I'm back from a science-toy brand that sells only through its own web shop. They want a self-assembly, four-wheel solar climbing car for children of eight and up, about 100,000 kits a year. Most of their returns are kits damaged in the post or abandoned half-built.

What they need:
- A child builds it with one screwdriver, no soldering and no liquid glue.
- No loose piece longer than 120 mm, to suit their mailing carton. The boxed kit must survive a 0.8 m drop.
- The finished car fits a 250 x 130 x 135 mm storage tray however it is set, and weighs at most 240 g ready to run.
- It runs on level ground in full sun with no battery fitted. It also runs on one 1.5 V AA cell (IEC R6, up to 14.5 x 50.5 mm), at 0.1 m/s or more on the level, and can be switched off.
- On the cell it climbs a 50 mm step, such as a stack of books.
- The child can change how the finished car tackles obstacles, in at least two clearly different ways, without tools.
- The drive can be seen working.
- It takes 50 N from a hand pressing down on top.
- It is used on dry floors, carpet and garden paths, with some grit. Steering and reverse aren't wanted.
- EN 71-1 and EN IEC 62115 apply.

We have our usual toy-trade resources: moulding and toolmaking, printing, stamping, die casting, vacuum forming, wood and foam cutting, turned and wire parts, and suppliers of small motors, electrics, rubber and fasteners.

---

**What a 50 mm step asks for**

The step decides most of this car. A wheel can only be pushed over an edge that lies below its axle, so unpowered front wheels would need a radius above 50 mm. Two 120 mm wheels in line would fill 240 of the 250 mm allowed and double the torque I need. I take 58 mm wheels and drive all four. The front pair then meets a vertical face and has to pull itself up by grip.

A straight chassis would lay its belly on the edge once the front wheels are up. I raise the middle instead. Two frames slope down from a centre shaft to the axles, like an arch, and a driven 34.8 mm helper wheel at each end of that shaft pulls on any edge that reaches it, as one of 50 mm will at the flattest setting once the motor cradle ahead of it has a ramp. Splitting the chassis also suits the carton: each frame is 91 mm long, where one chassis over a 157 mm wheelbase would break the 120 mm limit. The longest pieces are the 100 mm shafts.

**An arch that a child can reset**

If the frames hinge on the centre shaft, the arch angle becomes the experiment. Something must hold it. Under 50 N each axle carries 25 N, and at the flattest setting that acts 82.4 mm from the shaft: 2.06 N m. A friction clamp at 32 mm radius would have to hold 64 N; at a friction of 0.3 on two faces that is 107 N of standing squeeze, which plastic relaxes. A pin in a hole needs no squeeze. A curved blade therefore stands over the shaft, and a 3 x 16 mm steel rivet pins each frame to it. Double shear gives 64 / (2 x 7.07) = 4.5 MPa in the rivet, and bearing on the 6 mm blade 64 / (3 x 6) = 3.6 MPa.

Three holes a side, 15 degrees apart, set the decks at 15, 30 or 45 degrees. At 32 mm radius the holes are 8.35 mm apart, which leaves 5.15 mm of plastic between them. Small crush ribs in the frame's lugs grip the rivet, and its tip stands out about 5 mm for a thumb to push back.

The blade is clamped between two yoke legs that run on the centre shaft. With both frames set alike, the panel on top stays level.

**Torque from very little power**

At 190 g, lifting the whole car on its tyres takes 0.19 x 9.81 x 29 = 54 mN m. The motor is a brushed 300-size solar type, 1.6 mN m stalled and 5,000 rpm at 1.5 V. I gear it 10:36, 12:42, 16:38 and 12:42, which is 105 to 1. With 62% reaching the shaft, that gives 1.6 x 104.7 x 0.62 = 104 mN m, or about 95 after the cell's voltage sags. Without the last stage and its losses, stall torque would be about 30 mN m and the car would not climb.

A worm would be smaller. If it passed 30% of the power, the stall torque would fall to 46 mN m, below the need, and the sun drive would halve. So I use a crown gear and spur gears of module 0.5, folded back and forth between two shafts 13.5 mm apart.

The panel is 58 x 54 mm and gives 2 V and 150 mA in full sun. The motor takes 60 mA free and 670 mA stalled, so 150 mA yields (150 - 60) / 610 x 1.6 = 0.24 mN m, or 15 mN m at the shaft. That is enough for the level, which draws about 100 mA, but not for steps.

**Carrying it to both axles**

The axles are 82.5 mm from the centre shaft. Spur gears would need three idlers of 20.6 mm on each side, with their pins. A chain needs two sprockets, shows the drive at work and doesn't care about the frame's angle, because the frame turns about the sprocket's own shaft. One chain runs forward on the right and another rearward on the left. At 8.25 mm pitch the distance is exactly ten links, so with eight-tooth sprockets each loop has 28. Each link, pulled taut, is 0.07 mm longer than the pitch, which gives a loop 2 mm of slack in place of a tensioner. At stall the pull is at most 95 / 10.8 = 8.8 N. Fingers can reach the chain, so the EN 71-1 test must show that it doesn't pinch them, or it needs a guard.

All three shafts are 3 mm hexagonal steel bar, sawn and chamfered. Corners drive the wheels and sprockets, so a push fit only has to keep them in place. A wheel's 13 N acts about 24 mm outside its bearing; on a section modulus of 2.8 mm³ that is 111 MPa, under half of yield. The bar turns in brass eyelets.

**Pieces for 100,000 kits**

At this volume every rigid plastic piece is injection moulded. ABS makes the frames, brackets, blade, legs, panel support, wheels, sprockets and gearbox case, as it is tough; whether it survives the post is for the drop test. Links and gears are acetal, which slides well. Tyres are rubber rings.

Where I can, I make look-alike pieces truly alike, since a child who can't mix them up finishes the car. Both frames come from one tool, as do the four brackets, the four sprockets and the four wheels. The frame is a 1.6 mm deck between 10 mm deep rails, open below so that it leaves a simple mould, with side pins for the axle seats and rivet holes. The wheel's tyre tabs are staggered so that its tool needs no slides. The helper wheel has a full groove, which two jaws form.

The gearbox case splits along the middle of the car. Two windows underneath show the gears, and the motor lies in an open cradle. A peg on each half enters a hinge bracket and takes the reaction torque.

**Wiring without solder**

Motor, panel, switch and cell holder are bought with leads attached. The switch selects cell, off or panel. The child twists four pairs of stripped ends together, slides a silicone tube over each and straps them to the rails in pairs with two hook-and-loop strips. Cable ties would pull tighter, but their tails would have to be snipped off with a second tool. Both strips are 6 mm wide and supplied 56 mm long: the way round the left rail takes about 46 mm, which leaves 10 mm to lap, and the right one laps further. At 1.5 mm thick, a taut strip passes the chain with 1.4 mm to spare, and its lap lies on the side away from the chain. The panel's leads drop through a deck window with slack for the steepest setting.

**Building it**

The pinion is pressed onto the motor, and a brass sleeve onto the centre shaft, before packing. The child then:
- stacks the gears in one case half and closes it with three screws;
- screws the switch and cell holder to one frame, threads the brackets onto the shaft and screws both frames to them;
- adds legs, blade, rivets and panel support;
- fits axles and sprockets, snaps the chains together and pushes on the wheels;
- sticks the panel down on foam tape, joins the leads and drops in the cell.

There are twelve screws in all. The cell lifts out from above, and the wheels pull off for cleaning.

**Check against the brief**

- Size: met against 250 x 130 x 135 mm. Length is greatest at the flattest setting, 223 mm; height at the steepest, 119 mm; width over the wheel caps is 115 mm.
- Mass: 190 g estimated with the cell, against 240 g; to be weighed.
- Longest loose piece: met, 100 mm against 120 mm.
- AA cell and off position: met. The holder's 14.6 mm bore and 53.6 mm between contacts take a 14.5 x 50.5 mm cell and the spring; the switch's middle position is off.
- Speed on the cell: met by calculation. 5,000 / 104.7 = 48 rpm on 58 mm tyres is 0.145 m/s free, and about 0.13 m/s on the level, against 0.1 m/s.
- Level running in full sun: met by calculation on a hard floor, about 100 mA needed and 150 mA available with the sun square to the panel. As the panel lies level, the sun must stand above about 42 degrees; if the brand wants more of the day, the panel must grow. Carpet is to be tested.
- 50 mm step: missed on ordinary surfaces. Torque suffices, but grip doesn't. I estimate 20 mm at a friction of 0.9, 40 mm at 1.1, and the full 50 mm only at about 1.25. Before release the tyres must change to a softer rubber that takes the car up the full 50 mm on books and wood, to be found by trial on the step itself, as 1.25 is only an estimate; it will wear faster and may roll harder, which the sun drive would feel. If no rubber does, I have to ask the brand whether a lower step is enough. The model still has the present, harder tyres.
- Changing the stance without tools: three settings by design; the push on the rivet's tip, about 20 N by estimate, is to be tried with children.
- Visible drive: met, as both chains run uncovered beside the frames.
- 50 N on top: to be tested. I estimate peaks of 26 MPa in frame and brackets, against about 42 MPa where ABS yields, with each axle moving 5 mm as its frame bends. A weight left standing should stay under 40 N because ABS creeps. If the car is stranded on its helper wheels, the same press puts 25 x 24 / 2.8 = 214 MPa into the centre shaft, close to the 235 MPa at which mild steel yields. That case and a press on the panel's edge need their own tests; if the shaft stays bent, it must be of a stronger steel.
- One screwdriver: met, provided that all twelve screws are ordered with one size of cross recess, as the hook-and-loop strips come cut to length and close by hand. They pull less tight than cable ties, so their grip on the silicone tubes, which must not slip off the joints, is to be tested. No solder or liquid glue: met. Building by children is to be tried.
- 0.8 m drop and both toy standards: to be tested. The box and its inserts aren't in the model yet and have to be designed first.

Four more points stay open. The windows that show the gears also let in grit from garden paths; they need clear covers, which the model lacks, or a run in grit that the gears survive. The motor cradle hangs about 23 mm above the floor at the middle setting and 10 mm at the flattest. With the front wheels up on a 50 mm step it clears the edge by about 7 mm at the middle setting, but at the flattest it is about 4 mm too low and catches, so its end needs a ramp. The crown gear meshes only 0.85 mm deep, so the play in the motor and pin has to be added up against that. There is no slipping clutch, so pushing the car along while pressing down on it loads the gear teeth; their strength for this has to be worked out, or a clutch added.

design.py (build123d, millimetres) builds the pieces and their assembly, and ends with product, the parts list, where each made piece names the folder of its shop programs. Its other words: bodies: what moves as one, the first standing still; joins: how the copies of a body hold; joints: a tree, each at 0 in the pose drawn; holds_by: the pair that keeps a setting, or hand, or load; flexible: thin and springy; stops: copies that meet at the end of a range; couples: gears, screws, belts and cables; rolls: how it runs on the floor; cables: drawn only; order: each copy with the way it comes from, and how far; show: about six seconds of the product at work; comes_out: pulls right out; along: threaded on before the wire is fixed; yearly: how many are made in a year; spec: the ratings, loads, sizes and flows of such a product; drives: what moves each axis. Part 1 of 2:

FILE: design.py
"""Solar four-wheel climbing car: two hinged frames, one motor, a five-gear reducer and two plastic chains."""

from math import acos, asin, atan2, cos, degrees, hypot, radians, sin, sqrt, tan

from build123d import *


DRAFT, BORE_DRAFT = 0.75, 0.5
LEAN = tan(radians(DRAFT))
LEAD_IN = 0.3
# Radii in the corners between walls and at the roots of ribs, and the lean of edges at which a mould shuts off
WALL_COVE, COVE, SHUT_OFF = 0.8, 0.5, 5
SHUT_LEAN = tan(radians(SHUT_OFF))

# Chain drive
PITCH, SPROCKET_TEETH, STRAND_LINKS = 8.25, 8, 10
SPAN = STRAND_LINKS * PITCH
LINKS = 2 * STRAND_LINKS + SPROCKET_TEETH
TOOTH_STEP = 360 / SPROCKET_TEETH
PITCH_R = PITCH / 2 / sin(radians(TOOTH_STEP / 2))
CHAIN_Y = 35
LINK_H, LINK_GAP, LINK_PLATE, LINK_PLAY = 4.4, 6, 1, 0.15
LINK_BAR_D, LINK_PIN_D, LINK_EYE_D, LINK_HALF_W = 2.4, 1.7, 2, 5.6
LINK_STEP_L, LINK_STEP_H, LINK_CATCH = 3, 5, 0.5
# Bevels on the pins and ramps inside the eye plates spread the arms as two links are pushed together
LINK_BEVEL, LINK_PIN_LAND, LINK_RAMP_L, LINK_RAMP_DEPTH = 30, 0.7, 0.8, 0.4
# The eyes are set back by their play, so that a taut link keeps the pitch and a loop has 2 of slack
LINK_SLACK = 0.07
LINK_EYE_X = PITCH - (LINK_EYE_D - LINK_PIN_D) / 2 + LINK_SLACK
SPROCKET_W, SPROCKET_WEB, SPROCKET_RECESS_R, SPROCKET_L = 5.6, 1.6, 8, 16
FLANK_ANGLE, TOOTH_TIP_R, POCKET_R = 33, 2, 1.35

# Shafts: drawn hexagon bar, 3 across flats
HEX, HEX_BORE, SHAFT_L, HUB_D, RUNNING_BORE = 3, 3.08, 100, 6.4, 3.7
# The hubs slip over the bar and its corners drive them; three short crush ribs alone grip, with a push of about 30 N
CRUSH_BORE, CRUSH_RIB_D, CRUSH_RIB_L, CRUSH_NOSE = 2.86, 0.5, 1.8, 0.6
# Brass eyelets 4 x 0.2 as plain bearings, each centred by six ribs and shut in by the hub or boss beside its flange
EYELET_BORE, EYELET_D, EYELET_L, EYELET_FLANGE_D, EYELET_FLANGE = 3.6, 4, 3.5, 5.5, 0.3
EYELET_SEAT, EYELET_GRIP, EYELET_RIB_L = 4.1, 3.93, 2.3

# Road wheels
WHEEL_R, TYRE_D, WHEEL_Y, SPOKES = 29, 4.4, 49, 6
RIM_R, RIM_WALL, RIM_HALF_W, DISC = 25, 1.6, 2.8, 1.5
TAB_R, TAB, OUTER_TAB_ARC, INNER_TAB_ARC, SPOKE_ARC = 26.2, 1, 13, 34, 20
SPOKE_W, WINDOW_IN, WINDOW_OUT, SPOKE_HOLE_R, SPOKE_HOLE_D = 6.8, 11.2, 20.8, 20.6, 1.2
WHEEL_RIB, HUB_IN = 1.2, 5.9
CAP_RING_R, CAP_RING_H, CAP_WALL, CAP_ARC_R, CAP_ARC_H, FIN_R, FIN_H = 5.6, 3, 1.2, 8.4, 0.8, 7.8, 5.7

# Helper wheels
HELPER_R, HELPER_TYRE_D, HELPER_FACE, HELPER_BACK = 17.4, 3.4, 3.4, 2.7
HELPER_SEAT_R, HELPER_LIP_R, HELPER_LIP_Z, HELPER_ROOM_R = 14.5, 15.3, 1.6, 13.1
# The hub is short, so that it never pushes its sprocket against the yoke
HELPER_HUB_IN = 5
HELPER_ROW, HELPER_CROSS, HELPER_HOLE_D, HELPER_LINE = (5, 11.3), 8.3, 2.2, 0.5

# Frame: X runs from the centre shaft to the axle's end, Z is height over the centre shaft
SLOPE, SETTING_STEP = 30, 15
FRAME_START, FRAME_END, FRAME_HALF_W, RAIL = 1, 92, 26.5, 1.9
DECK_TOP, DECK, RAIL_BOTTOM, AXLE_H = 22, 1.6, 12, 17
AXLE_S = sqrt(SPAN**2 - AXLE_H**2)
RAIL_IN = FRAME_HALF_W - RAIL
SHOULDER_R, CORNER_R, RAMP_R, TROUGH_R = 1.1, 1.6, 3, 2
SHOULDER, LEDGE_Y = DECK_TOP - SHOULDER_R, RAIL_IN - 0.6
WELL_START, WELL_END, WELL_FLOOR = 3, 11.3, 19.9
# The beam and webs that lead the hinge's moment into the rails
BEAM_END, BEAM_BOTTOM, WEB, WEB_BOTTOM, CROSS_WEB_BOTTOM = 15, 18.4, 2, 16.2, 15
RAMP_START, TROUGH_START, LIP_START, LIP_END, LIP_TOP = 64.5, 73.5, 85, 90.6, 20.5
SAW_START, SAW_PITCH, SAW_TEETH, SAW_H = 37, 4.8, 5, 4.5
SAW_TOOTH = [(0.3, 0, 0), (3.1, SAW_H, 0.5), (4.2, SAW_H, 0.5), (4.5, 0, 0)]
AXLE_BOSS_R, AXLE_BOSS_Y, LIP_RIB_PITCH, RIB, RIB_H = 3.5, 22, 12, 1.1, 2.4
POST_S, POST_Y, POST_D, POST_TOP, POST_CROWN = 6.4, 19, 5.4, 26.8, 0.7
# Under the deck each post is a rectangular pilot for its hinge bracket
POST_L, POST_W, POST_BOTTOM, POST_CORNER = 6.4, 5.4, 12, 0.6
LUG_IN, LUG, LUG_R, LUG_FOOT, LUG_EDGE_R = 3.2, 2.3, 4.3, 13.2, 0.6
# Each lug bridges a window between its two buttresses, which continue the walls of the well: (X of its rear face, height at the lug, Y of its foot)
BUTTRESS, LUG_WINDOW_TOP, LUG_WINDOW_Y, FORK_WEB_TOP = 2, 24, 15, 25.5
BUTTRESSES = [(FRAME_START + 0.2, 27, 17), (WELL_END - BUTTRESS + 0.2, 25.5, 16)]
HOLDER_S, CROSS_BOSS_Y, CROSS_BOSS_D, CROSS_BOSS_BOTTOM = 37.5, 15, 5.4, 14.8
SWITCH_S, SWITCH_SCREW_Y, SMALL_BOSS_D = 59.3, 9.5, 4.6
POCKET_START, POCKET_HALF_W, POCKET_END, POCKET_FLOOR = 55, 7.4, 63.4, 13.6
EAR_BOSS_S, EAR_BOSS_Y, STOP_TAB_Y, STOP_TAB_H = 53, 10.3, 21, 2.8
# Deck windows; those off the middle are mirrored
BLADE_WINDOW = [(15.6, -10), (15.6, 10), (31.5, 3.5), (31.5, -3.5)]
LEAD_WINDOW = [(15.6, 17.2), (15.6, LEDGE_Y), (29, LEDGE_Y), (29, 12.6)]
MIDDLE_WINDOW = [(41.5, -13), (41.5, 13), (45, 13), (51, 6.4), (POCKET_START, 6.4), (POCKET_START, -6.4), (51, -6.4), (45, -13)]
SIDE_WINDOW = [(48, LEDGE_Y), (48, 19), (54, 13.5), (65, 13.5), (73, 21), (73, LEDGE_Y)]
NOSE_WINDOW = [(67.5, -6.5), (67.5, 6.5), (76, 15), (76, -15)]

# Self-tapping screws
SCREW_CLEAR, SCREW_PILOT, SMALL_PILOT, HOLDER_PILOT, HEAD_ROOM = 3.2, 2.4, 1.8, 2, 6.1

# Hinge bracket: an eye on a leg, and a socket that takes the frame's post
BRACKET_HALF_W, BRACKET_FOOT, EYE_R, BRACKET_PLAY, BRACKET_LEG = 3.3, 2, 3.4, 0.1, 6.2
SOCKET_DEPTH, SOCKET_WALL, SOCKET_PLAY = 4, 1.5, 0.04
EAR_S, EAR_H, EAR_R, PEG_D, PEG_L, PEG_PLAY = 13.4, 10.8, 3, 3, 3, 0.2

# Yoke with the adjuster blade: Z is up from the centre shaft
ADJUSTER_R, BLADE_HALF_H, BLADE_HALF_W, BLADE_WEB, BLADE_FLANGE, BLADE_BOSS_D = 32, 4.4, 3, 2, 1.4, 6.5
LUG_ANGLE, YOKE_SCREW_ANGLE, BLADE_END = 10, 10, 64
SETTINGS = [SLOPE + LUG_ANGLE + k * SETTING_STEP for k in (-1, 0, 1)]
LUG_S, LUG_H = ADJUSTER_R * sin(radians(LUG_ANGLE)), ADJUSTER_R * cos(radians(LUG_ANGLE))
LEG_HALF_W, LEG, BRIDGE_BOTTOM, BRIDGE_TOP, BRIDGE_BEND_R, LEG_EDGE_R = 3.2, 2.4, 24, 27, 2, 0.6
# The bridge's underside leans, as the mould shuts off along it
BRIDGE_LEAN = 3
GUSSET, GUSSET_TOP, GUSSET_KNEE = 2, 34, 12
YOKE_BOSS_D, YOKE_FLANGE, YOKE_NUT = 6.8, 1.6, 8
YOKE_HUB_D, ARM_L, ARM_W, ARM_ANGLE = 7.4, 17, 5.4, 20
YOKE_HUB_Y = POST_Y + BRACKET_HALF_W + EYELET_FLANGE + BRACKET_PLAY
# The rivet slides in the lugs' hexagonal holes and in the blade's round ones; its tip stands out, for a thumb to push it back
RIVET_D, RIVET_L, RIVET_POINT, RIVET_HEAD_D, RIVET_HEAD_H, RIVET_HEAD_R, RIVET_HOLE, RIVET_CLEAR = 3, 16, 0.4, 5.4, 1, 0.4, 3.1, 3.2
# Three short crush ribs in each lug hold it, with about 20 N in all
RIVET_GRIP, RIVET_RIB_L = 2.74, 0.6

# Solar panel
PANEL_L, PANEL_W, PANEL_T, PANEL_CELLS, PANEL_BORDER = 54, 58, 2.5, 4, 2.5
CELL_STRIP, CELL_GAP, RIBBON_W, RIBBON_T = (PANEL_W - 2 * PANEL_BORDER) / PANEL_CELLS, 0.5, 1.6, 0.15
# Its solder pads, the bead of glue that holds the leads beside them, and the plate of its support
PANEL_PAD_X, PANEL_PAD_Y, BEAD_L, BEAD_H, PANEL_LEAD_Z = -22, (-1, 2.5), 3, 2.2, -0.9
SUPPORT_L, SUPPORT_W, SUPPORT_T, SUPPORT_Z, PAD_T = 40, 44, 1.6, 40.1, 1
SUPPORT_SEAT, TENON_L, TENON_W, TENON_PLAY, SUPPORT_EAR, SUPPORT_EAR_END = 36.8, 13, 3, 0.1, 1.8, 12.5
BLADE_SEAT_L = TENON_L + 2 * SUPPORT_T + 1
# At each end a wedge rises from the blade's arc and spreads under the plate
WEDGE_FOOT, WEDGE_TOP, WEDGE_KNEE, WEDGE_SPREAD, WEDGE_WEB = 18.4, 19.4, 33.5, 16, 2.2
TENON_TOP = SUPPORT_Z + SUPPORT_T - 0.1
YOKE_SEAT = YOKE_FLANGE + SUPPORT_EAR - 0.1

# Reducer: module, tooth counts and the gears' places
MODULE, PRESSURE_ANGLE, SHIFT, BACKLASH, ADDENDUM, WHEEL_ADDENDUM = 0.5, 20, 0.3, 0.1, 0.9, 1
MOTOR_TEETH, CROWN_TEETH, SMALL_TEETH, LARGE_TEETH, MIDDLE_PINION, MIDDLE_WHEEL = 10, 36, 12, 42, 16, 38
PIN_S = MODULE * (SMALL_TEETH + LARGE_TEETH) / 2
PIN_D, PIN_L, SLEEVE_D, SLEEVE_L, GEAR_PLAY = 3, 28, 5, 22.5, 0.12
# The sleeve's reamed bore guides it over the bar, whose corners then cut into a short land; the press's stop sets its place
SLEEVE_GUIDE, SLEEVE_BORE, SLEEVE_LAND, BORE_CHAMFER = 3.5, 3.3, 4, 0.2
GEAR_W, CROWN_DISC, CROWN_FACE = 2.5, 1.7, (8.5, 9.7)
PINION_L, PINION_BORE, FINAL_W, FINAL_HUB_D, JOURNAL_D, JOURNAL_PLAY = 6, 1.97, 3, 7.6, 5.6, 0.2
RING_D, RING_L, BUSH_D, BUSH_L = 6.5, 5, 7.1, 8.2
# Faces of the gears, from the car's middle toward its left
# The pinion's thrust holds the crown gear on its ring and the ring on the case, which sets the depth of their mesh
CROWN_Z, FIRST_Z, SECOND_Z, FINAL_Z = (-5, 3.4), (-1.6, 7.5), (3.7, 10.9), (7.6, 14.7)

# Gearbox case, in the front frame's X and Z
CASE_REAR, CASE_FRONT, CASE_HALF_H, CASE_HALF_W, CASE_WALL, CASE_CORNER, CASE_EDGE_R = -15, 27, 13.9, 14.2, 1.6, 4.2, 1.2
CASE_IN = CASE_HALF_W - CASE_WALL
CASE_SCREWS = [(CASE_REAR + CASE_CORNER, CASE_CORNER - CASE_HALF_H), *[(CASE_FRONT - CASE_CORNER, k * (CASE_HALF_H - CASE_CORNER)) for k in (-1, 1)]]
# The screws' heads lie in the right half, outside the large gears, which pass the slim bosses with 0.6 to spare
CASE_SEAT, CASE_NUT, CASE_BOSS_D, NUT_WELL_D, SPIGOT_D, SPIGOT_H = 7, 9, 6, 3.6, 4.4, 1
# Inner faces of the bearing bosses; the pin's seats take an ISO 2338 pin of 27.5 to 28.5
RIGHT_BOSS_IN, LEFT_BOSS_IN, PIN_SEAT_DEPTH, PIN_BOSS_D, PIN_BOSS_Y = 10, 11, 3.8, 6.4, 16
GEAR_WINDOWS, GEAR_WINDOW_L, GEAR_WINDOW_Y = (-1, 12.5), 9, 8
SIDE_PAD, SIDE_PAD_T = [(18.5, -5), (26, -5), (26, 5), (18.5, 5)], 0.4

# Motor: standard 300 can, 24.4 x 12.3, with a 6.2 x 1.6 nose and a 2 x 9.5 shaft
MOTOR_S, MOTOR_L, MOTOR_D, MOTOR_BOSS_D, MOTOR_BOSS_L, MOTOR_SHAFT_D, MOTOR_SHAFT_L, MOTOR_PLAY = 27.2, 12.3, 24.4, 6.2, 1.6, 2, 9.5, 0.25
TAG_BLOCK, MOTOR_TAG_H, MOTOR_TAG_Y, MOTOR_TAG_L = (9, 2.6, 2.2), 10, 2.5, 2.2
BULKHEAD, MOTOR_END = MOTOR_S - MOTOR_PLAY - CASE_WALL, MOTOR_S + MOTOR_L + MOTOR_PLAY
# Its cradle is open at the top, the sides and the end, where a lip hooks behind the can; the tag block lies between the lips and keeps the can from turning
CRADLE_D, CRADLE_OPEN, CRADLE_SILL, HOOK_BORE, HOOK_R, MOTOR_SLOT, MOTOR_SLOT_W = 27.6, (28.9, 36.6), -4.6, 18, 1.8, (30, 38), 3.4

# Holder for an IEC R6 (AA) cell, and the slide switch
CELL_D, CELL_L, HOLDER_L, HOLDER_W, HOLDER_H, HOLDER_WALL = 14.3, 50.3, 57, 17, 15.6, 1.3
CELL_H = HOLDER_WALL + CELL_D / 2
CONTACT_D, CONTACT_T, HOLDER_SIDE_H, CLIP_L, CLIP_H = 4.6, 0.4, 5, 16, 11.5
CELL_ROOM = HOLDER_L - 2 * (HOLDER_WALL + CONTACT_T)
# The contact spring is 6 long when free
SPRING_D, SPRING_WIRE, SPRING_TURNS = 3.8, 0.4, 5
SWITCH_PLATE, SWITCH_BODY, KNOB, SWITCH_THROW, SWITCH_TAG_L, SWITCH_LIP_L = (7.8, 23.4, 0.5), (7.4, 14, 4.8), (4, 4, 4), 3, 2.4, 13

# Covers of the twisted joints: two under the left rail and two inside the right one, each pair at (X of its start, Y, Z of each tube)
TUBE_D, TUBE_BORE, TUBE_L = 4, 2.5, 22
LEFT_TUBES = (5, 25.4, [RAIL_BOTTOM - TUBE_D / 2 - k * TUBE_D for k in range(2)])
RIGHT_TUBES = (17, -22.65, [RAIL_BOTTOM + TUBE_D / 2 - k * TUBE_D for k in range(2)])
COVERS = [(s, y, h) for s, y, heights in (LEFT_TUBES, RIGHT_TUBES) for h in heights]
STRAP_S, STRAP_W, STRAP_T, LEAD_D, LEAD_BEND_R = 23.6, 6, 1.5, 1.2, 4.6
# The joints inside them: the stripped ends of two 26 AWG leads; the straps hold the tubes to the rails
TWIST_D, TWIST_L, TWIST_IN = 0.9, 8, 2


def polar(r, angle):
    return r * cos(radians(angle)), r * sin(radians(angle))


def rod(d, z0, z1, at=(0, 0), taper=0):
    """A round from z0 to z1 that narrows by taper on its way."""
    with BuildPart(mode=Mode.PRIVATE) as p:
        with BuildSketch(Plane.XZ):
            Polygon((0, z0), (d / 2, z0), (d / 2 - abs(z1 - z0) * tan(radians(taper)), z1), (0, z1), align=None)
        revolve(axis=Axis.Z)
    return Pos(*at) * p.part


def cored_hole(d, mouth, end, at=(0, 0)):
    """A drafted hole that has narrowed to d at its end."""
    return rod(d, end, mouth, at, -BORE_DRAFT)


def cross_rod(d, y0, y1, at):
    """A round along Y through the point (x, z)."""
    return Solid.make_cylinder(d / 2, abs(y1 - y0), Plane((at[0], min(y0, y1), at[1]), z_dir=(0, 1, 0)))


def profile(points):
    """The polygon through (x, y) or (x, y, radius) corners."""
    corners = [(*p, 0)[:3] for p in points]
    face = Face(Wire.make_polygon([(x, y) for x, y, _ in corners]))
    for x, y, radius in corners:
        if radius:
            face = face.fillet_2d(radius, [face.vertices().sort_by_distance((x, y))[0]])
    return face


def prism(points, plane, start, end):
    """The profile on a plane, from start to end along the plane's normal."""
    return Solid.extrude(plane.offset(start) * profile(points), plane.z_dir * (end - start))


def sector(points, start, arc):
    """The section (r, z) turned about Z through an arc that begins at the angle start."""
    return Solid.revolve(Rot(0, 0, start) * (Plane.XZ * profile(points)), arc, Axis.Z)


def coved_side(half, root, end, draft):
    """One side of a rib or boss that hangs from the face at root, from its end up into the wall."""
    foot = half + COVE + 0.1
    return [(half - (root - end) * tan(radians(draft)), end, 0), (half, root + 0.02, COVE), (foot, root + 0.02, 0), (foot, root + 0.2, 0)]


def boss_under(d, root, end, at=(0, 0)):
    """A drafted boss with a cove round its root."""
    return Pos(*at) * sector([(0, end), *coved_side(d / 2, root, end, DRAFT), (0, root + 0.2)], 0, 360)


def rib_under(a, b, width, root, end):
    """A drafted rib from a to b with a cove on each side."""
    run, side = Vector(b) - Vector(a), coved_side(width / 2, root, end, BORE_DRAFT)
    return prism(side + [(-x, z, r) for x, z, r in side[::-1]], Plane(a, x_dir=Vector(0, 0, 1).cross(run), z_dir=run), 0, run.length)


def both_sides(shape):
    return [shape, shape.mirror(Plane.XZ)]


def lead_in(d, z, way, at=(0, 0)):
    """The chamfer at the mouth z of a bore that runs the given way."""
    return Solid.make_cone(d / 2 + LEAD_IN, d / 2 - LEAD_IN, 2 * LEAD_IN, Plane((*at, z), z_dir=(0, 0, way)))


def crush_ribs(bore, count, start, end):
    """Ribs round Z that stand in to the bore from start to end, where a nose leads in."""
    r, nose = CRUSH_RIB_D / 2, CRUSH_NOSE if end > start else -CRUSH_NOSE
    rib = sector([(0, start), (r, start), (r, end), (r / 3, end + nose), (0, end + nose)], 0, 360)
    return [Rot(0, 0, 90 + 360 * k / count) * Pos(bore / 2 + r, 0) * rib for k in range(count)]


def hex_socket(mouth, end, draft=0, rib_l=CRUSH_RIB_L):
    """Push seat for the hexagon bar, with its lead-in and the crush ribs at its end."""
    inward = 1 if end > mouth else -1
    with BuildPart(mode=Mode.PRIVATE) as p:
        with BuildSketch(Plane.XY.offset(end)):
            RegularPolygon(HEX_BORE / 2, 6, major_radius=False)
        extrude(amount=mouth - end, taper=-draft)
        add(crush_ribs(CRUSH_BORE, 3, end, end - inward * rib_l), mode=Mode.SUBTRACT)
        add(lead_in(HEX_BORE + LEAD_IN, mouth, inward))
    return p.part


def eyelet_seat(face, end, at):
    """The seat along Y through the point (x, z), from the flange's face in to its end."""
    barrel = face - EYELET_L + EYELET_FLANGE
    with BuildPart(mode=Mode.PRIVATE) as p:
        add(rod(EYELET_SEAT, end, face + 1))
        add(crush_ribs(EYELET_GRIP, 6, end, barrel + EYELET_RIB_L), mode=Mode.SUBTRACT)
    return Pos(at[0], 0, at[1]) * Rot(-90, 0, 0) * p.part


# ---------------------------------------------------------------- frames


def over_deck(half_w):
    """The well round the posts and the trough round the axle, so far to each side."""
    trough, above = RAIL_BOTTOM + DECK, DECK_TOP + 1
    well = [(WELL_START, above), (WELL_START, WELL_FLOOR), (WELL_END, WELL_FLOOR), (WELL_END, above)]
    dip = [(RAMP_START - RAMP_R, above), (RAMP_START - RAMP_R, DECK_TOP), (RAMP_START, DECK_TOP, RAMP_R), (TROUGH_START, trough, TROUGH_R), (LIP_START, trough, TROUGH_R),
           (LIP_END - DECK, LIP_TOP, WALL_COVE), (LIP_END, LIP_TOP), (LIP_END, above)]
    return [prism(section, Plane.XZ, -half_w, half_w) for section in (well, dip)]


def under_deck(half_w):
    under, end = DECK_TOP - DECK, FRAME_END + 1
    return prism([(0, 0), (0, BEAM_BOTTOM), (BEAM_END, BEAM_BOTTOM), (BEAM_END, under, COVE), (RAMP_START - 0.6, under, RAMP_R - DECK), (TROUGH_START - 0.6, RAIL_BOTTOM, TROUGH_R + DECK),
                  (LIP_START + 1, RAIL_BOTTOM, TROUGH_R + DECK), (LIP_END, LIP_TOP - 0.6), (LIP_END, DECK_TOP + 1), (end, DECK_TOP + 1), (end, 0)], Plane.XZ, -half_w, half_w)


def between_rails(opens):
    """The room between the rails, drafted so that it opens upward (1) or downward (-1)."""
    low, high = RAIL_IN - opens * LEAN * DECK_TOP, RAIL_IN + opens * LEAN
    return prism([(-low, 0), (low, 0), (high, DECK_TOP + 1), (-high, DECK_TOP + 1)], Plane.YZ, 0, FRAME_END + 1)


def saw_teeth():
    """The teeth under the rail at +Y."""
    teeth = [(SAW_START + k * SAW_PITCH + s, RAIL_BOTTOM - h, r) for k in range(SAW_TEETH) for s, h, r in SAW_TOOTH]
    rail = [(RAIL_IN, DECK_TOP), (RAIL_IN + LEAN * DECK_TOP, 0), (FRAME_HALF_W - LEAN * SHOULDER, 0), (FRAME_HALF_W, SHOULDER)]
    return prism([(teeth[0][0], RAIL_BOTTOM + 1), *teeth, (teeth[-1][0], RAIL_BOTTOM + 1)], Plane.XZ, -30, 0) & prism(rail, Plane.YZ, 0, FRAME_END)


def rivet_lug():
    """One cheek of the fork that takes the adjuster blade, with its buttresses."""
    foot, top = WELL_FLOOR - 0.2, LUG_H + LUG_R + 1
    lean = LEAN * (top - foot)
    with BuildPart(mode=Mode.PRIVATE) as p:
        with BuildSketch(Plane.XZ):
            with BuildLine():
                centre, toe = Vector(LUG_S, LUG_H), Vector(LUG_FOOT, foot)
                touch = degrees(atan2(foot - LUG_H, LUG_FOOT - LUG_S) + acos(LUG_R / (toe - centre).length))
                rear, front = centre + polar(LUG_R, 180 - DRAFT), centre + polar(LUG_R, touch)
                Polyline(rear, (rear.X - LEAN * (rear.Y - foot), foot), toe, front)
                ThreePointArc(front, (LUG_S, LUG_H + LUG_R), rear)
            make_face()
        extrude(amount=-10)
        add(prism([(LUG_IN, foot), (LUG_IN + LUG, foot), (LUG_IN + LUG - lean, top), (LUG_IN + lean, top)], Plane.YZ, 0, 20), mode=Mode.INTERSECT)
        fillet(p.faces().sort_by(Axis.Y)[-1].edges().filter_by(lambda e: e.center().Z > foot + 1), LUG_EDGE_R)
        for s, high, y in BUTTRESSES:
            slope = prism([(LUG_IN + 1, foot), (y, foot), (LUG_IN + LUG - 0.5, high), (LUG_IN + 1, high)], Plane.YZ, 0, 20)
            add(slope & prism([(s, foot), (s + BUTTRESS, foot), (s + BUTTRESS - lean, top), (s + lean, top)], Plane.XZ, -20, 0))
    return p.part


def fork_web():
    """Joins the two rear buttresses under the blade"""
    (s, high, _), foot, y = BUTTRESSES[0], WELL_FLOOR - 0.2, LUG_IN + 1
    lean = LEAN * (high - foot)
    saddle = prism([(-y, foot), (y, foot), (y, high), (LUG_IN - 1, FORK_WEB_TOP, 2), (1 - LUG_IN, FORK_WEB_TOP, 2), (-y, high)], Plane.YZ, 0, BEAM_END)
    return saddle & prism([(s, foot), (s + BUTTRESS, foot), (s + BUTTRESS - lean, high), (s + lean, high)], Plane.XZ, -y, y)


def lug_window():
    """The opening in the well's floor, which rises under the lug at +Y with leaning sides."""
    (rear, *_), (front, *_) = BUTTRESSES
    x0, x1, inner, outer = rear + BUTTRESS + 0.2, front - 0.2, LUG_IN - 0.1, LUG_IN + LUG + 0.1
    lean, low = (LUG_WINDOW_TOP - WELL_FLOOR) * SHUT_LEAN, BEAM_BOTTOM - 0.1
    section = [(inner - lean, low), (LUG_WINDOW_Y, low), (LUG_WINDOW_Y, WELL_FLOOR), (outer + lean, WELL_FLOOR), (outer, LUG_WINDOW_TOP), (inner, LUG_WINDOW_TOP), (inner - lean, WELL_FLOOR)]
    along = [(x0, low), (x1, low), (x1, WELL_FLOOR), (x1 - lean, LUG_WINDOW_TOP), (x0 + lean, LUG_WINDOW_TOP), (x0, WELL_FLOOR)]
    return prism(section, Plane.YZ, 0, FRAME_END) & prism(along, Plane.XZ, -FRAME_HALF_W, 0)


def rivet_hole(start, end, ribs=3):
    """The hexagonal hole along Y through the lug at +Y, with the crush ribs at its inner end."""
    with BuildPart(mode=Mode.PRIVATE) as p:
        with BuildSketch(Plane.XY.offset(start)):
            RegularPolygon(RIVET_HOLE / 2, 6, major_radius=False)
        extrude(amount=end - start)
        if ribs:
            add(crush_ribs(RIVET_GRIP, ribs, LUG_IN, LUG_IN + RIVET_RIB_L), mode=Mode.SUBTRACT)
    return Pos(LUG_S, 0, LUG_H) * Rot(-90, 0, 0) * Rot(0, 0, 30) * p.part


def post_shape(play, top):
    """The rectangular pilot about Y = 0, drafted upward from its end; with play it is the bracket's socket."""
    with BuildPart(mode=Mode.PRIVATE) as p:
        with BuildSketch(Plane.XY.offset(POST_BOTTOM)):
            with Locations((POST_S, 0)):
                RectangleRounded(POST_L + 2 * play, POST_W + 2 * play, POST_CORNER)
        extrude(amount=top - POST_BOTTOM, taper=-BORE_DRAFT)
    return p.part


def switch_box():
    """The box under the switch pad, and the pocket in it; their open end leans."""
    ahead = prism([(POCKET_START - (DECK_TOP - RAIL_BOTTOM) * SHUT_LEAN, DECK_TOP), (POCKET_START, RAIL_BOTTOM), (FRAME_END, RAIL_BOTTOM), (FRAME_END, DECK_TOP)], Plane.XZ, -FRAME_HALF_W, FRAME_HALF_W)
    shapes = []
    for wall, top, bottom in ((DECK, DECK_TOP - DECK, RAIL_BOTTOM), (0, DECK_TOP, POCKET_FLOOR)):
        with BuildPart(mode=Mode.PRIVATE) as p:
            with BuildSketch(Plane.XY.offset(top)):
                with Locations((POCKET_END + wall, 0)):
                    RectangleRounded(POCKET_END - HOLDER_S, 2 * (POCKET_HALF_W + wall), 0.7 + wall / 2, align=(Align.MAX, Align.CENTER))
            extrude(amount=bottom - top, taper=DRAFT)
            fillet(p.edges().group_by(Axis.Z)[0], COVE + wall / 3)
            add(ahead, mode=Mode.INTERSECT)
        shapes.append(p.part)
    return shapes


def make_frame():
    under, trough = DECK_TOP - DECK, RAIL_BOTTOM + DECK
    with BuildPart() as p:
        # Blank with rounded shoulders, drafted downward from them
        with BuildSketch(Plane.XY.offset(SHOULDER)) as plan:
            with Locations((FRAME_START, 0)):
                RectangleRounded(FRAME_END - FRAME_START, 2 * FRAME_HALF_W, CORNER_R, align=(Align.MIN, Align.CENTER))
        extrude(amount=SHOULDER_R)
        fillet(p.edges().group_by(Axis.Z)[-1], SHOULDER_R - 0.05)
        extrude(plan.sketch, amount=RAIL_BOTTOM - SHOULDER, taper=DRAFT)
        add(prism([(FRAME_END - 4, RAIL_BOTTOM), (FRAME_END, RAIL_BOTTOM), (FRAME_END, AXLE_H - 0.7)], Plane.XZ, -30, 30), mode=Mode.SUBTRACT)

        # Well, trough and underside, which leave the deck between two rails
        well, dip = [room & between_rails(1) for room in over_deck(FRAME_HALF_W)]
        dip = dip.fillet(COVE, [e for e in dip.edges() if abs(e.center().Y) > LEDGE_Y and e.bounding_box().max.Z < DECK_TOP + 0.1])
        add([well, dip, under_deck(FRAME_HALF_W) & between_rails(-1)], mode=Mode.SUBTRACT)
        middle = RAIL_IN + RIB / 2
        add(both_sides(rib_under((BEAM_END - 1, middle), (RAMP_START - RAMP_R / 2, middle), RIB - 0.1, under, under - 1)))
        # Only the rail without a chain has saw teeth, which catch on a step's edge
        add(saw_teeth())

        # Windows and lugs
        with BuildSketch() as windows:
            for corners in (BLADE_WINDOW, LEAD_WINDOW, MIDDLE_WINDOW, SIDE_WINDOW, NOSE_WINDOW):
                Polygon(*corners[::-1], align=None)
            fillet([v for v in windows.vertices() if abs(v.X - POCKET_START) > 0.1], 1.6)
            with Locations((AXLE_S, AXLE_BOSS_Y - 0.9)):
                Rectangle(2 * AXLE_BOSS_R + 1, 1.6)
            mirror(about=Plane.XZ)
        extrude(amount=DECK_TOP, mode=Mode.SUBTRACT)
        add([*both_sides(rivet_lug()), fork_web()])
        add(both_sides(lug_window()), mode=Mode.SUBTRACT)

        # Axle bosses, and ribs behind the lip
        with BuildSketch(Plane.XZ.offset(-RAIL_IN - 0.5)):
            with BuildLine():
                left, right = (AXLE_S - AXLE_BOSS_R + 0.1, AXLE_H), (AXLE_S + AXLE_BOSS_R - 0.1, AXLE_H)
                Polyline(left, (AXLE_S - AXLE_BOSS_R, trough), (AXLE_S + AXLE_BOSS_R, trough), right)
                ThreePointArc(right, (AXLE_S, AXLE_H + AXLE_BOSS_R - 0.1), left)
            make_face()
        boss = extrude(amount=3.5, mode=Mode.PRIVATE) & prism([(AXLE_BOSS_Y, trough), (30, trough), (30, DECK_TOP), (AXLE_BOSS_Y + 0.12, DECK_TOP)], Plane.YZ, 0, FRAME_END)
        add(both_sides(boss))
        for k in (-1, 0, 1):
            add(prism([(LIP_START - 2, trough), (LIP_START, trough - 0.3), (LIP_END - 2.6, LIP_TOP - 2.2)], Plane.XZ, k * LIP_RIB_PITCH - RIB / 2, k * LIP_RIB_PITCH + RIB / 2))

        # Ribs under the deck
        rear_web, front_web, cross_web = POST_S - POST_L / 2 + WEB / 2 + 0.1, POST_S + POST_L / 2 - WEB / 2 - 0.1, BEAM_END - WEB / 2 - 0.1
        for a, b, width, root, bottom in (
            ((HOLDER_S, 0), (HOLDER_S, RAIL_IN + 0.5), RIB, under, under - RIB_H),
            ((HOLDER_S + 2.5, RAIL_IN + 0.4), (EAR_BOSS_S, EAR_BOSS_Y), RIB, under, under - RIB_H),
            ((cross_web, 12.2), (HOLDER_S, 4), WEB, under, WEB_BOTTOM + 0.1),
            ((cross_web, 0), (cross_web, RAIL_IN + 0.5), WEB, under, CROSS_WEB_BOTTOM),
            ((POST_S, POST_Y - 1.4), (cross_web, POST_Y - 1.4), WEB, BEAM_BOTTOM, WEB_BOTTOM + 0.1),
            ((rear_web, POST_Y), (rear_web, RAIL_IN + 0.5), WEB, BEAM_BOTTOM, WEB_BOTTOM),
            ((front_web, POST_Y), (front_web, RAIL_IN + 0.5), WEB, BEAM_BOTTOM, WEB_BOTTOM),
        ):
            add(both_sides(rib_under(a, b, width, root, bottom)))

        # Switch pocket, stops of the holder, posts and screw bosses
        box, pocket = switch_box()
        add(box)
        add(pocket, mode=Mode.SUBTRACT)
        with BuildSketch(Plane.XY.offset(DECK_TOP)):
            with Locations(*[(HOLDER_S + HOLDER_W / 2 + 0.8, k * STOP_TAB_Y) for k in (-1, 1)]):
                Rectangle(1.3, 4)
        extrude(amount=STOP_TAB_H)
        bosses = [(CROSS_BOSS_D, HOLDER_PILOT, CROSS_BOSS_BOTTOM, (HOLDER_S, k * CROSS_BOSS_Y)) for k in (-1, 0, 1)]
        for k in (-1, 1):
            post = (POST_S, k * POST_Y)
            crown = POST_TOP - POST_CROWN
            add(Pos(*post) * sector([(0, WELL_FLOOR), (POST_D / 2, WELL_FLOOR), (POST_D / 2 - LEAN * (crown - WELL_FLOOR), crown, 0.6), (0, POST_TOP)], 0, 360))
            pilot = Pos(0, k * POST_Y) * post_shape(0, BEAM_BOTTOM)
            add(pilot.chamfer(LEAD_IN, None, pilot.edges().group_by(Axis.Z)[0]))
            add(cored_hole(SCREW_PILOT, POST_BOTTOM, POST_TOP - 2, post), mode=Mode.SUBTRACT)
            bosses += [(SMALL_BOSS_D, SMALL_PILOT, CROSS_BOSS_BOTTOM, (SWITCH_S, k * SWITCH_SCREW_Y)), (SMALL_BOSS_D, SMALL_PILOT, RAIL_BOTTOM, (EAR_BOSS_S, k * EAR_BOSS_Y))]
        add([rod(d, under, bottom, at, DRAFT) - pocket for d, _, bottom, at in bosses])
        add([cored_hole(pilot, RAIL_BOTTOM, DECK_TOP, at) for _, pilot, _, at in bosses], mode=Mode.SUBTRACT)

        # Seats of the eyelets, and the rivet's holes
        add(both_sides(eyelet_seat(FRAME_HALF_W, AXLE_BOSS_Y, (AXLE_S, AXLE_H))), mode=Mode.SUBTRACT)
        add(both_sides(rivet_hole(LUG_IN, LUG_IN + LUG)), mode=Mode.SUBTRACT)
    return p.part


def make_bracket():
    """Its eye lies to one side of the screw, so that a front and a rear bracket pass each other; its socket locates it on the post and takes the moment both ways."""
    foot, top, half_w = POST_BOTTOM - BRACKET_FOOT, POST_BOTTOM + SOCKET_DEPTH, POST_W / 2 + SOCKET_WALL
    parting = Plane.XZ.offset(-BRACKET_PLAY)
    with BuildPart() as p:
        with BuildSketch(parting, mode=Mode.PRIVATE) as block:
            with Locations((0, foot)):
                Rectangle(POST_S + POST_L / 2 + SOCKET_WALL, top - foot, align=Align.MIN)
        with BuildSketch(parting, mode=Mode.PRIVATE) as ear:
            with Locations((EAR_S, EAR_H)):
                Circle(EAR_R)
        for section, w in ((block, half_w), (ear, BRACKET_HALF_W)):
            extrude(section.sketch, amount=w + BRACKET_PLAY, dir=(0, -1, 0), taper=BORE_DRAFT)
            extrude(section.sketch, amount=w - BRACKET_PLAY, dir=(0, 1, 0), taper=BORE_DRAFT)
        with BuildSketch(parting):
            Circle(EYE_R)
            Polygon((-BRACKET_LEG / 2, 0), (BRACKET_LEG / 2, 0), (BRACKET_LEG / 2, top - 0.1), (0, top - 0.1), (-BRACKET_LEG / 2, foot), align=None)
        extrude(amount=BRACKET_HALF_W - BRACKET_PLAY, dir=(0, 1, 0), taper=BORE_DRAFT)
        add(eyelet_seat(BRACKET_HALF_W, BRACKET_PLAY, (0, 0)), mode=Mode.SUBTRACT)
        add(cross_rod(PEG_D + PEG_PLAY, -half_w, half_w, (EAR_S, EAR_H)), mode=Mode.SUBTRACT)
        add([post_shape(SOCKET_PLAY, top), rod(SCREW_CLEAR, foot, POST_BOTTOM, (POST_S, 0))], mode=Mode.SUBTRACT)
    return p.part


# ---------------------------------------------------------------- yoke and panel support

ARM_END = polar(ARM_L, -ARM_ANGLE)


def on_blade(angle):
    """The point (x, z) of the blade's middle line, at an angle from upright."""
    return polar(ADJUSTER_R, 90 - angle)


def make_blade():
    """The angle adjuster: a web with a flange along its back and a boss at each hole. Y is up, Z across."""
    holes = [on_blade(k * a) for k in (-1, 1) for a in SETTINGS]
    screws = [on_blade(k * YOKE_SCREW_ANGLE) for k in (-1, 1)]
    with BuildPart() as p:
        with BuildSketch() as outline:
            Circle(ADJUSTER_R + BLADE_HALF_H)
            Circle(ADJUSTER_R - BLADE_HALF_H, mode=Mode.SUBTRACT)
            Polygon((0, 0), polar(100, 90 - BLADE_END), polar(100, 90 + BLADE_END), align=None, mode=Mode.INTERSECT)
            fillet(outline.vertices().group_by(Axis.Y)[0], 3.5)
            with Locations((0, SUPPORT_SEAT)):
                Rectangle(BLADE_SEAT_L, 3, align=(Align.CENTER, Align.MAX))
        extrude(amount=BLADE_HALF_W, both=True)
        with BuildSketch(mode=Mode.PRIVATE) as hollow:
            Circle(ADJUSTER_R + BLADE_HALF_H - BLADE_FLANGE)
            with Locations(*holes, *screws):
                Circle(BLADE_BOSS_D / 2, mode=Mode.SUBTRACT)
        for k in (-1, 1):
            extrude(hollow.sketch.moved(Pos(0, 0, k * BLADE_WEB / 2)), amount=BLADE_HALF_W, dir=(0, 0, k), mode=Mode.SUBTRACT)
        # Tenon that locates the panel support
        with BuildSketch():
            with Locations((0, SUPPORT_SEAT)):
                Rectangle(TENON_L, TENON_TOP - SUPPORT_SEAT, align=(Align.CENTER, Align.MIN))
        extrude(amount=TENON_W / 2, both=True)
        chamfer(p.edges().group_by(Axis.Y)[-1], LEAD_IN)
        add([rod(RIVET_CLEAR, -BLADE_HALF_W, BLADE_HALF_W, at) for at in holes + screws], mode=Mode.SUBTRACT)
    return p.part


def under_bridge(reach):
    """The room under a leg's bridge and inside the leg, so far to each side of it."""
    root, inside = BLADE_HALF_W, FRAME_HALF_W - LEG
    high = BRIDGE_BOTTOM + (inside - root) * tan(radians(BRIDGE_LEAN))
    with BuildPart(mode=Mode.PRIVATE) as p:
        with BuildSketch(Plane.YZ) as section:
            Polygon((-reach, 0), (high, 0), (high, root), (BRIDGE_BOTTOM, inside), (-reach, inside), align=None)
            fillet(section.vertices().group_by(Axis.Y)[-1].sort_by(Axis.X)[-1], BRIDGE_BEND_R)
        extrude(amount=reach, both=True)
    return p.part


def yoke_leg(screw_side):
    """Half of the yoke. Y is up and Z outward; one screw passes through it, and the other cuts into it."""
    root, outside, inside = BLADE_HALF_W, FRAME_HALF_W, FRAME_HALF_W - LEG
    through, blind = on_blade(screw_side * YOKE_SCREW_ANGLE), on_blade(-screw_side * YOKE_SCREW_ANGLE)
    lean = LEAN * (outside - root)
    with BuildPart(mode=Mode.PRIVATE) as p:
        # Bridge and leg, with rounded outer edges
        with BuildSketch(Plane.YZ) as section:
            Polygon((0, root), (BRIDGE_TOP + 0.4, root), (BRIDGE_TOP, outside), (0, outside), align=None)
            fillet(section.vertices().group_by(Axis.Y)[-1].sort_by(Axis.X)[-1], BRIDGE_BEND_R)
        extrude(amount=5, both=True)
        add(prism([(-LEG_HALF_W - lean, root), (LEG_HALF_W + lean, root), (LEG_HALF_W, outside), (-LEG_HALF_W, outside)], Plane.XZ, -40, 0), mode=Mode.INTERSECT)
        fillet([e for e in p.edges() if abs(e.center().X) > LEG_HALF_W - 0.1 and e.center().Y > 1 and e.center().Z > root + 1], LEG_EDGE_R)
        add(under_bridge(10), mode=Mode.SUBTRACT)
        # Gusset: the panel support stands on its flat top
        gusset = prism([(BRIDGE_TOP - 1, root), (GUSSET_TOP + 0.1, root), (GUSSET_TOP, GUSSET_KNEE), (BRIDGE_TOP, inside - 1), (BRIDGE_TOP - 1, inside - 1)], Plane.YZ, -5, 5)
        add(gusset & prism([(-GUSSET / 2 - lean, root), (GUSSET / 2 + lean, root), (GUSSET / 2, outside), (-GUSSET / 2, outside)], Plane.XZ, -40, 0))
        # Flange against the blade
        add(prism([through, (through[0] / 2, BRIDGE_TOP - 1), (blind[0] / 2, BRIDGE_TOP - 1), blind, (blind[0], GUSSET_TOP), (through[0], GUSSET_TOP)], Plane.XY, root, root + YOKE_FLANGE))
        add([rod(YOKE_BOSS_D, root, root + YOKE_FLANGE, through, DRAFT), rod(YOKE_BOSS_D, root, root + YOKE_NUT, blind, DRAFT)])
        add([rod(SCREW_CLEAR, root, root + YOKE_FLANGE, through), rod(SCREW_PILOT, root, root + YOKE_NUT - 1.2, blind)], mode=Mode.SUBTRACT)
        # Hub on the centre shaft, and the ribbed arm behind it
        with BuildSketch(Plane.XY.offset(inside)):
            with Locations((ARM_END[0] / 2, ARM_END[1] / 2)):
                SlotCenterToCenter(ARM_L, ARM_W, rotation=-ARM_ANGLE)
        extrude(amount=LEG)
        with BuildSketch(Plane.XY.offset(outside)):
            with Locations((ARM_END[0] / 2, ARM_END[1] / 2)):
                Rectangle(ARM_L / 2 - 1, RIB, rotation=-ARM_ANGLE)
        extrude(amount=1)
        add([rod(YOKE_HUB_D, YOKE_HUB_Y, outside + 0.2), rod(HUB_D, YOKE_HUB_Y, outside, ARM_END)])
        add([rod(RUNNING_BORE, root, 30), lead_in(RUNNING_BORE, YOKE_HUB_Y, 1), rod(SCREW_CLEAR, root, 30, ARM_END)], mode=Mode.SUBTRACT)
    return p.part


def make_left_leg():
    with BuildPart() as p:
        add(yoke_leg(-1))
    return p.part


def make_right_leg():
    with BuildPart() as p:
        add(yoke_leg(1))
        mirror(about=Plane.XY, mode=Mode.REPLACE)
    return p.part


def wedge_pocket():
    """The hollow of the wedge at +X, which is open toward the panel."""
    start, end, half = BLADE_SEAT_L / 2 + SUPPORT_T, WEDGE_FOOT - SUPPORT_T, BLADE_HALF_W - SUPPORT_T + TENON_PLAY
    with BuildPart(mode=Mode.PRIVATE) as p:
        with BuildSketch(Plane.XY.offset(SUPPORT_T)):
            with Locations((start, 0)):
                RectangleRounded(end - start, 2 * half, WALL_COVE, align=(Align.MIN, Align.CENTER))
        extrude(amount=-10, taper=DRAFT)
        add(cross_rod(2 * (ADJUSTER_R + BLADE_HALF_H + SUPPORT_T), -BLADE_HALF_W, BLADE_HALF_W, (0, -SUPPORT_Z)), mode=Mode.SUBTRACT)
    return p.part

def make_support():
    """A plate on a saddle that follows the blade's arc and takes its tenon. Its two feet stand on the yoke's gussets, and the yoke's screws hold its two ears. Z = 0 is the plate's underside."""
    collar, feet, (screw_x, screw_h) = SUPPORT_SEAT - SUPPORT_Z, GUSSET_TOP - SUPPORT_Z, on_blade(YOKE_SCREW_ANGLE)
    hole, r, arc = (screw_x, screw_h - SUPPORT_Z), YOKE_BOSS_D / 2, ADJUSTER_R + BLADE_HALF_H + TENON_PLAY
    inner, toe = BLADE_HALF_W + TENON_PLAY, sqrt(arc**2 - WEDGE_FOOT**2) - SUPPORT_Z
    with BuildPart(mode=Mode.PRIVATE) as side:
        # Foot
        tip, lean = SUPPORT_W / 2 - 1, -feet * LEAN
        add(prism([(0, 0), (0, collar), (inner, collar), (inner + lean, feet + 0.1), (GUSSET_KNEE, feet), (tip, -1), (tip, 0)], Plane.YZ, -5, 5))
        add(rib_under((0, 0), (0, tip), GUSSET + lean, 0, feet), mode=Mode.INTERSECT)
        # Wedge: half of the saddle, and the web that spreads from its end
        step, knee, lean = BLADE_SEAT_L / 2 + TENON_PLAY, WEDGE_KNEE - SUPPORT_Z, -toe * LEAN
        outline = prism([(0, 0), (0, collar), (step, collar), (step, toe), (WEDGE_FOOT, toe), (WEDGE_TOP, 0)], Plane.XZ, -tip, tip) - cross_rod(2 * arc, -tip, tip, (0, -SUPPORT_Z))
        add(outline & rib_under((0, 0), (SUPPORT_L / 2, 0), 2 * inner + lean, 0, toe - 1))
        web = prism([(WEDGE_TOP - WEDGE_WEB, 0), (WEDGE_TOP - WEDGE_WEB + lean, toe), (SUPPORT_L, toe), (SUPPORT_L, 0)], Plane.XZ, -tip, tip)
        add(outline & web & prism([(-WEDGE_SPREAD, 0), (-WEDGE_SPREAD, -0.6), (-BLADE_HALF_W, knee), (BLADE_HALF_W, knee), (WEDGE_SPREAD, -0.6), (WEDGE_SPREAD, 0)], Plane.YZ, 0, SUPPORT_L))
        # Ear
        with BuildSketch(Plane.XZ):
            with BuildLine():
                left, right = Vector(hole) + polar(r, 181), Vector(hole) + polar(r, -20)
                Polyline(left, (screw_x - r - 0.1, 0), (SUPPORT_EAR_END, 0), right)
                ThreePointArc(right, (screw_x, hole[1] - r), left)
            make_face()
        ear = extrude(amount=10, dir=(0, 1, 0), mode=Mode.PRIVATE)
        y, low = BLADE_HALF_W + YOKE_FLANGE, hole[1] - r
        lean = -low * tan(radians(BORE_DRAFT))
        middle = y + (SUPPORT_EAR - lean) / 2
        add(ear & rib_under((0, middle), (SUPPORT_L, middle), SUPPORT_EAR, 0, low))
        add(cross_rod(SCREW_CLEAR, y - 1, 10, hole), mode=Mode.SUBTRACT)
    with BuildPart() as p:
        with BuildSketch():
            RectangleRounded(SUPPORT_L, SUPPORT_W, 2)
        extrude(amount=SUPPORT_T)
        with PolarLocations(0, 2):
            add(side.part)
            add(wedge_pocket(), mode=Mode.SUBTRACT)
        with BuildSketch(Plane.XY.offset(collar)):
            Rectangle(TENON_L + TENON_PLAY, TENON_W + TENON_PLAY)
        extrude(amount=SUPPORT_T - collar, mode=Mode.SUBTRACT)
    return p.part


def make_rivet():
    """Z = 0 is the underside of its flat head."""
    r, head = RIVET_D / 2, RIVET_HEAD_D / 2
    with BuildPart() as p:
        with BuildSketch(Plane.XZ):
            Polygon((0, -RIVET_L), (r - RIVET_POINT, -RIVET_L), (r, RIVET_POINT - RIVET_L), (r, 0), (head, 0), (head, RIVET_HEAD_H), (0, RIVET_HEAD_H), align=None)
        revolve(axis=Axis.Z)
        fillet(p.edges().sort_by(Axis.Z)[-1], RIVET_HEAD_R)
    return p.part


# ---------------------------------------------------------------- wheels and chains


def make_wheel():
    """Z points outward from the tyre's middle plane. The staggered tabs need no side cores."""
    w, step, lean = RIM_HALF_W, 360 / SPOKES, 2 * RIM_HALF_W * LEAN
    inside = RIM_R - RIM_WALL
    with BuildPart() as p:
        # Disc with its windows
        with BuildSketch(Plane.XY.offset(w - DISC)):
            Circle(inside + 0.5)
            with BuildSketch(mode=Mode.PRIVATE) as window:
                apex = SPOKE_W / 2 / sin(radians(step / 2))
                Polygon((apex, 0), Vector(apex, 0) + polar(30, -step / 2), Vector(apex, 0) + polar(30, step / 2), align=None)
                Circle(WINDOW_OUT, mode=Mode.INTERSECT)
                Rectangle(2 * WINDOW_IN, 30, mode=Mode.SUBTRACT)
                fillet(window.vertices(), 1.2)
            with PolarLocations(0, SPOKES, step / 2):
                add(window.sketch, mode=Mode.SUBTRACT)
        extrude(amount=DISC)

        # Rim: under each tab it is drafted away from that tab
        for k in range(SPOKES):
            at = k * step
            add(sector([(inside, w), (inside + lean, -w), (RIM_R - lean, -w), (RIM_R, w)], at - SPOKE_ARC / 2, SPOKE_ARC))
            add(sector([(inside, w), (inside + lean, -w), (RIM_R, -w), (RIM_R - lean, w)], at + SPOKE_ARC / 2, step - SPOKE_ARC))
            add(sector([(RIM_R - 1, w), (RIM_R - 1, w - TAB), (TAB_R, w - TAB), (TAB_R, w)], at - OUTER_TAB_ARC / 2, OUTER_TAB_ARC))
            add(sector([(RIM_R - 1, -w), (TAB_R, -w), (TAB_R, TAB - w), (RIM_R - 1, TAB - w)], at + (step - INNER_TAB_ARC) / 2, INNER_TAB_ARC))

        # Hub and ribs on the inner side
        add(rod(HUB_D, w - DISC, -HUB_IN, taper=DRAFT))
        rib = prism([(2, w - DISC), (2, 1 - HUB_IN), (inside + 0.5, 1 - w), (inside + 0.5, w - DISC)], Plane.XZ, -1, 1)
        rib &= prism([(-WHEEL_RIB / 2 - 0.1, w), (-WHEEL_RIB / 2 + 0.05, -HUB_IN), (WHEEL_RIB / 2 - 0.05, -HUB_IN), (WHEEL_RIB / 2 + 0.1, w)], Plane.YZ, 0, RIM_R)
        with PolarLocations(0, SPOKES):
            add(rib)
        add(hex_socket(-HUB_IN, SHAFT_L / 2 - WHEEL_Y), mode=Mode.SUBTRACT)
        add([rod(SPOKE_HOLE_D, w, w - 0.6, polar(SPOKE_HOLE_R, k * step)) for k in range(SPOKES)], mode=Mode.SUBTRACT)

        # Three-finned cap on the outer side
        add(sector([(CAP_RING_R - CAP_WALL, w), (CAP_RING_R, w), (CAP_RING_R - 0.1, w + CAP_RING_H), (CAP_RING_R - CAP_WALL + 0.1, w + CAP_RING_H)], 0, 360))
        fin = prism([(1.4, w), (FIN_R, w), (FIN_R - 0.4, w + 1.5), (3.4, w + FIN_H), (1.6, w + FIN_H)], Plane.XZ, -1, 1)
        fin &= prism([(-CAP_WALL / 2 - 0.05, w), (CAP_WALL / 2 + 0.05, w), (CAP_WALL / 2 - 0.05, w + FIN_H), (-CAP_WALL / 2 + 0.05, w + FIN_H)], Plane.YZ, 0, RIM_R)
        with PolarLocations(0, 3):
            add(fin)
        add([sector([(CAP_ARC_R - CAP_WALL, w), (CAP_ARC_R, w), (CAP_ARC_R, w + CAP_ARC_H), (CAP_ARC_R - CAP_WALL, w + CAP_ARC_H)], 120 * k + 28, 64) for k in range(3)])
    return p.part


def make_tyre():
    with BuildPart() as p:
        Torus(WHEEL_R - TYRE_D / 2, TYRE_D / 2)
    return p.part


def make_helper_wheel():
    web = HELPER_FACE - DECK
    with BuildPart() as p:
        with BuildSketch(Plane.XZ) as section:
            Polygon((0, web), (HELPER_ROOM_R, web), (HELPER_ROOM_R + 0.1, -HELPER_BACK), (HELPER_LIP_R, -HELPER_BACK), (HELPER_LIP_R, -HELPER_LIP_Z), (HELPER_SEAT_R, -HELPER_LIP_Z + 0.3),
                    (HELPER_SEAT_R, HELPER_LIP_Z - 0.3), (HELPER_LIP_R, HELPER_LIP_Z), (HELPER_LIP_R, HELPER_FACE), (0, HELPER_FACE), align=None)
            fillet(section.vertices().group_by(Axis.Y)[-1].sort_by(Axis.X)[-1], 1.5)
            fillet(section.vertices().sort_by_distance((HELPER_ROOM_R, web))[0], WALL_COVE)
        revolve(axis=Axis.Z)
        add(boss_under(HUB_D, web, -HELPER_HUB_IN))
        add(hex_socket(-HELPER_HUB_IN, SHAFT_L / 2 - WHEEL_Y), mode=Mode.SUBTRACT)
        # Six holes on a cross of fine grooves
        with BuildSketch(Plane.XY.offset(HELPER_FACE)):
            with Locations(*[(k * r, 0) for k in (-1, 1) for r in HELPER_ROW], (0, HELPER_CROSS), (0, -HELPER_CROSS)):
                Circle(HELPER_HOLE_D / 2)
        extrude(amount=-DECK - WALL_COVE, mode=Mode.SUBTRACT)
        with BuildSketch(Plane.XY.offset(HELPER_FACE)):
            Rectangle(2 * HELPER_ROOM_R + 0.6, HELPER_LINE)
            Rectangle(HELPER_LINE, 2 * HELPER_ROOM_R + 0.6)
            Circle(HELPER_HOLE_D / 2)
        extrude(amount=-0.25, mode=Mode.SUBTRACT)
    return p.part


def make_helper_tyre():
    with BuildPart() as p:
        Torus(HELPER_R - HELPER_TYRE_D / 2, HELPER_TYRE_D / 2)
    return p.part


def make_sprocket():
    """A pocket lies on the X axis."""
    flank, half = radians(FLANK_ANGLE), radians(TOOTH_STEP / 2)
    reach = PITCH_R * sin(flank + half) - POCKET_R
    with BuildPart() as p:
        with BuildSketch() as star:
            Polygon(*[polar(r, (k + f) * TOOTH_STEP) for k in range(SPROCKET_TEETH) for r, f in ((reach / sin(flank + half), 0), (reach / sin(flank), 0.5))], align=None)
            fillet([v for v in star.vertices() if hypot(v.X, v.Y) > PITCH_R], TOOTH_TIP_R)
            fillet([v for v in star.vertices() if hypot(v.X, v.Y) < PITCH_R - POCKET_R], POCKET_R)
        extrude(amount=SPROCKET_W / 2, both=True)
        for k in (-1, 1):
            add(rod(2 * SPROCKET_RECESS_R, k * SPROCKET_W / 2, k * SPROCKET_WEB / 2, taper=5), mode=Mode.SUBTRACT)
            add(rod(HUB_D, 0, k * SPROCKET_L / 2, taper=DRAFT))
            add(hex_socket(k * SPROCKET_L / 2, 0, BORE_DRAFT, CRUSH_RIB_L / 2), mode=Mode.SUBTRACT)
    return p.part


def make_link():
    """Its crossbar lies on the Y axis; its eyes, one pitch along X, snap over the next link's pins. A pin keeps its full length on the side that pulls."""
    narrow, wide = LINK_GAP / 2, LINK_GAP / 2 + LINK_PLATE + LINK_PLAY
    with BuildPart() as p:
        for x0, x1, y in ((PITCH / 2 + 1, PITCH, wide), (0, PITCH / 2 - 1, narrow)):
            with BuildSketch(Plane.XZ.offset(y)):
                with Locations(((x0 + x1) / 2, 0)):
                    SlotCenterToCenter(x1 - x0, LINK_H)
            extrude(amount=LINK_PLATE)
            if y == wide:
                inner = p.faces().sort_by(Axis.Y)[-1]
                chamfer(inner.edges(), LINK_RAMP_L, LINK_RAMP_DEPTH, reference=inner)
        with BuildSketch():
            with Locations((PITCH / 2, -narrow)):
                Rectangle(LINK_STEP_L, LINK_HALF_W - narrow, align=(Align.CENTER, Align.MAX))
        extrude(amount=LINK_STEP_H / 2, both=True)
        land, end = LINK_PIN_LAND / 2, wide + LINK_CATCH
        bevel = sector([(0, end), (land, end), (land + 2, end - 2 * tan(radians(LINK_BEVEL))), (land + 2, 0), (0, 0)], 0, 360)
        add(cross_rod(LINK_PIN_D, -end, 0, (0, 0)) & Pos(LINK_PIN_D / 2 - land - 0.05, 0) * Rot(90, 0, 0) * bevel)
        add(cross_rod(LINK_BAR_D, -narrow, 0, (0, 0)))
        mirror(about=Plane.XZ)
        add(cross_rod(LINK_EYE_D, -10, 10, (LINK_EYE_X, 0)), mode=Mode.SUBTRACT)
    return p.part


def make_shaft():
    with BuildPart() as p:
        with BuildSketch():
            RegularPolygon(HEX / 2, 6, major_radius=False)
        extrude(amount=SHAFT_L / 2, both=True)
        r, z = HEX / 2 - 0.1, SHAFT_L / 2
        add(sector([(0, -z), (r, -z), (r + 1, 1 - z), (r + 1, z - 1), (r, z), (0, z)], 0, 360), mode=Mode.INTERSECT)
    return p.part


def drafted_tube(d, bore, length):
    """A moulded tube about Z = 0, parted at its middle."""
    with BuildPart() as p:
        for k in (-1, 1):
            add(rod(d, 0, k * length / 2, taper=DRAFT))
            add([cored_hole(bore, k * length / 2, 0), lead_in(bore - 0.1, k * length / 2, -k)], mode=Mode.SUBTRACT)
    return p.part


def make_spacer():
    return drafted_tube(HUB_D, RUNNING_BORE, SPROCKET_L)


def make_eyelet():
    with BuildPart() as p:
        add(rod(EYELET_FLANGE_D, 0, EYELET_FLANGE))
        add(rod(EYELET_D, 0, EYELET_FLANGE - EYELET_L))
        Cylinder(EYELET_BORE / 2, 2 * EYELET_L, mode=Mode.SUBTRACT)
    return p.part
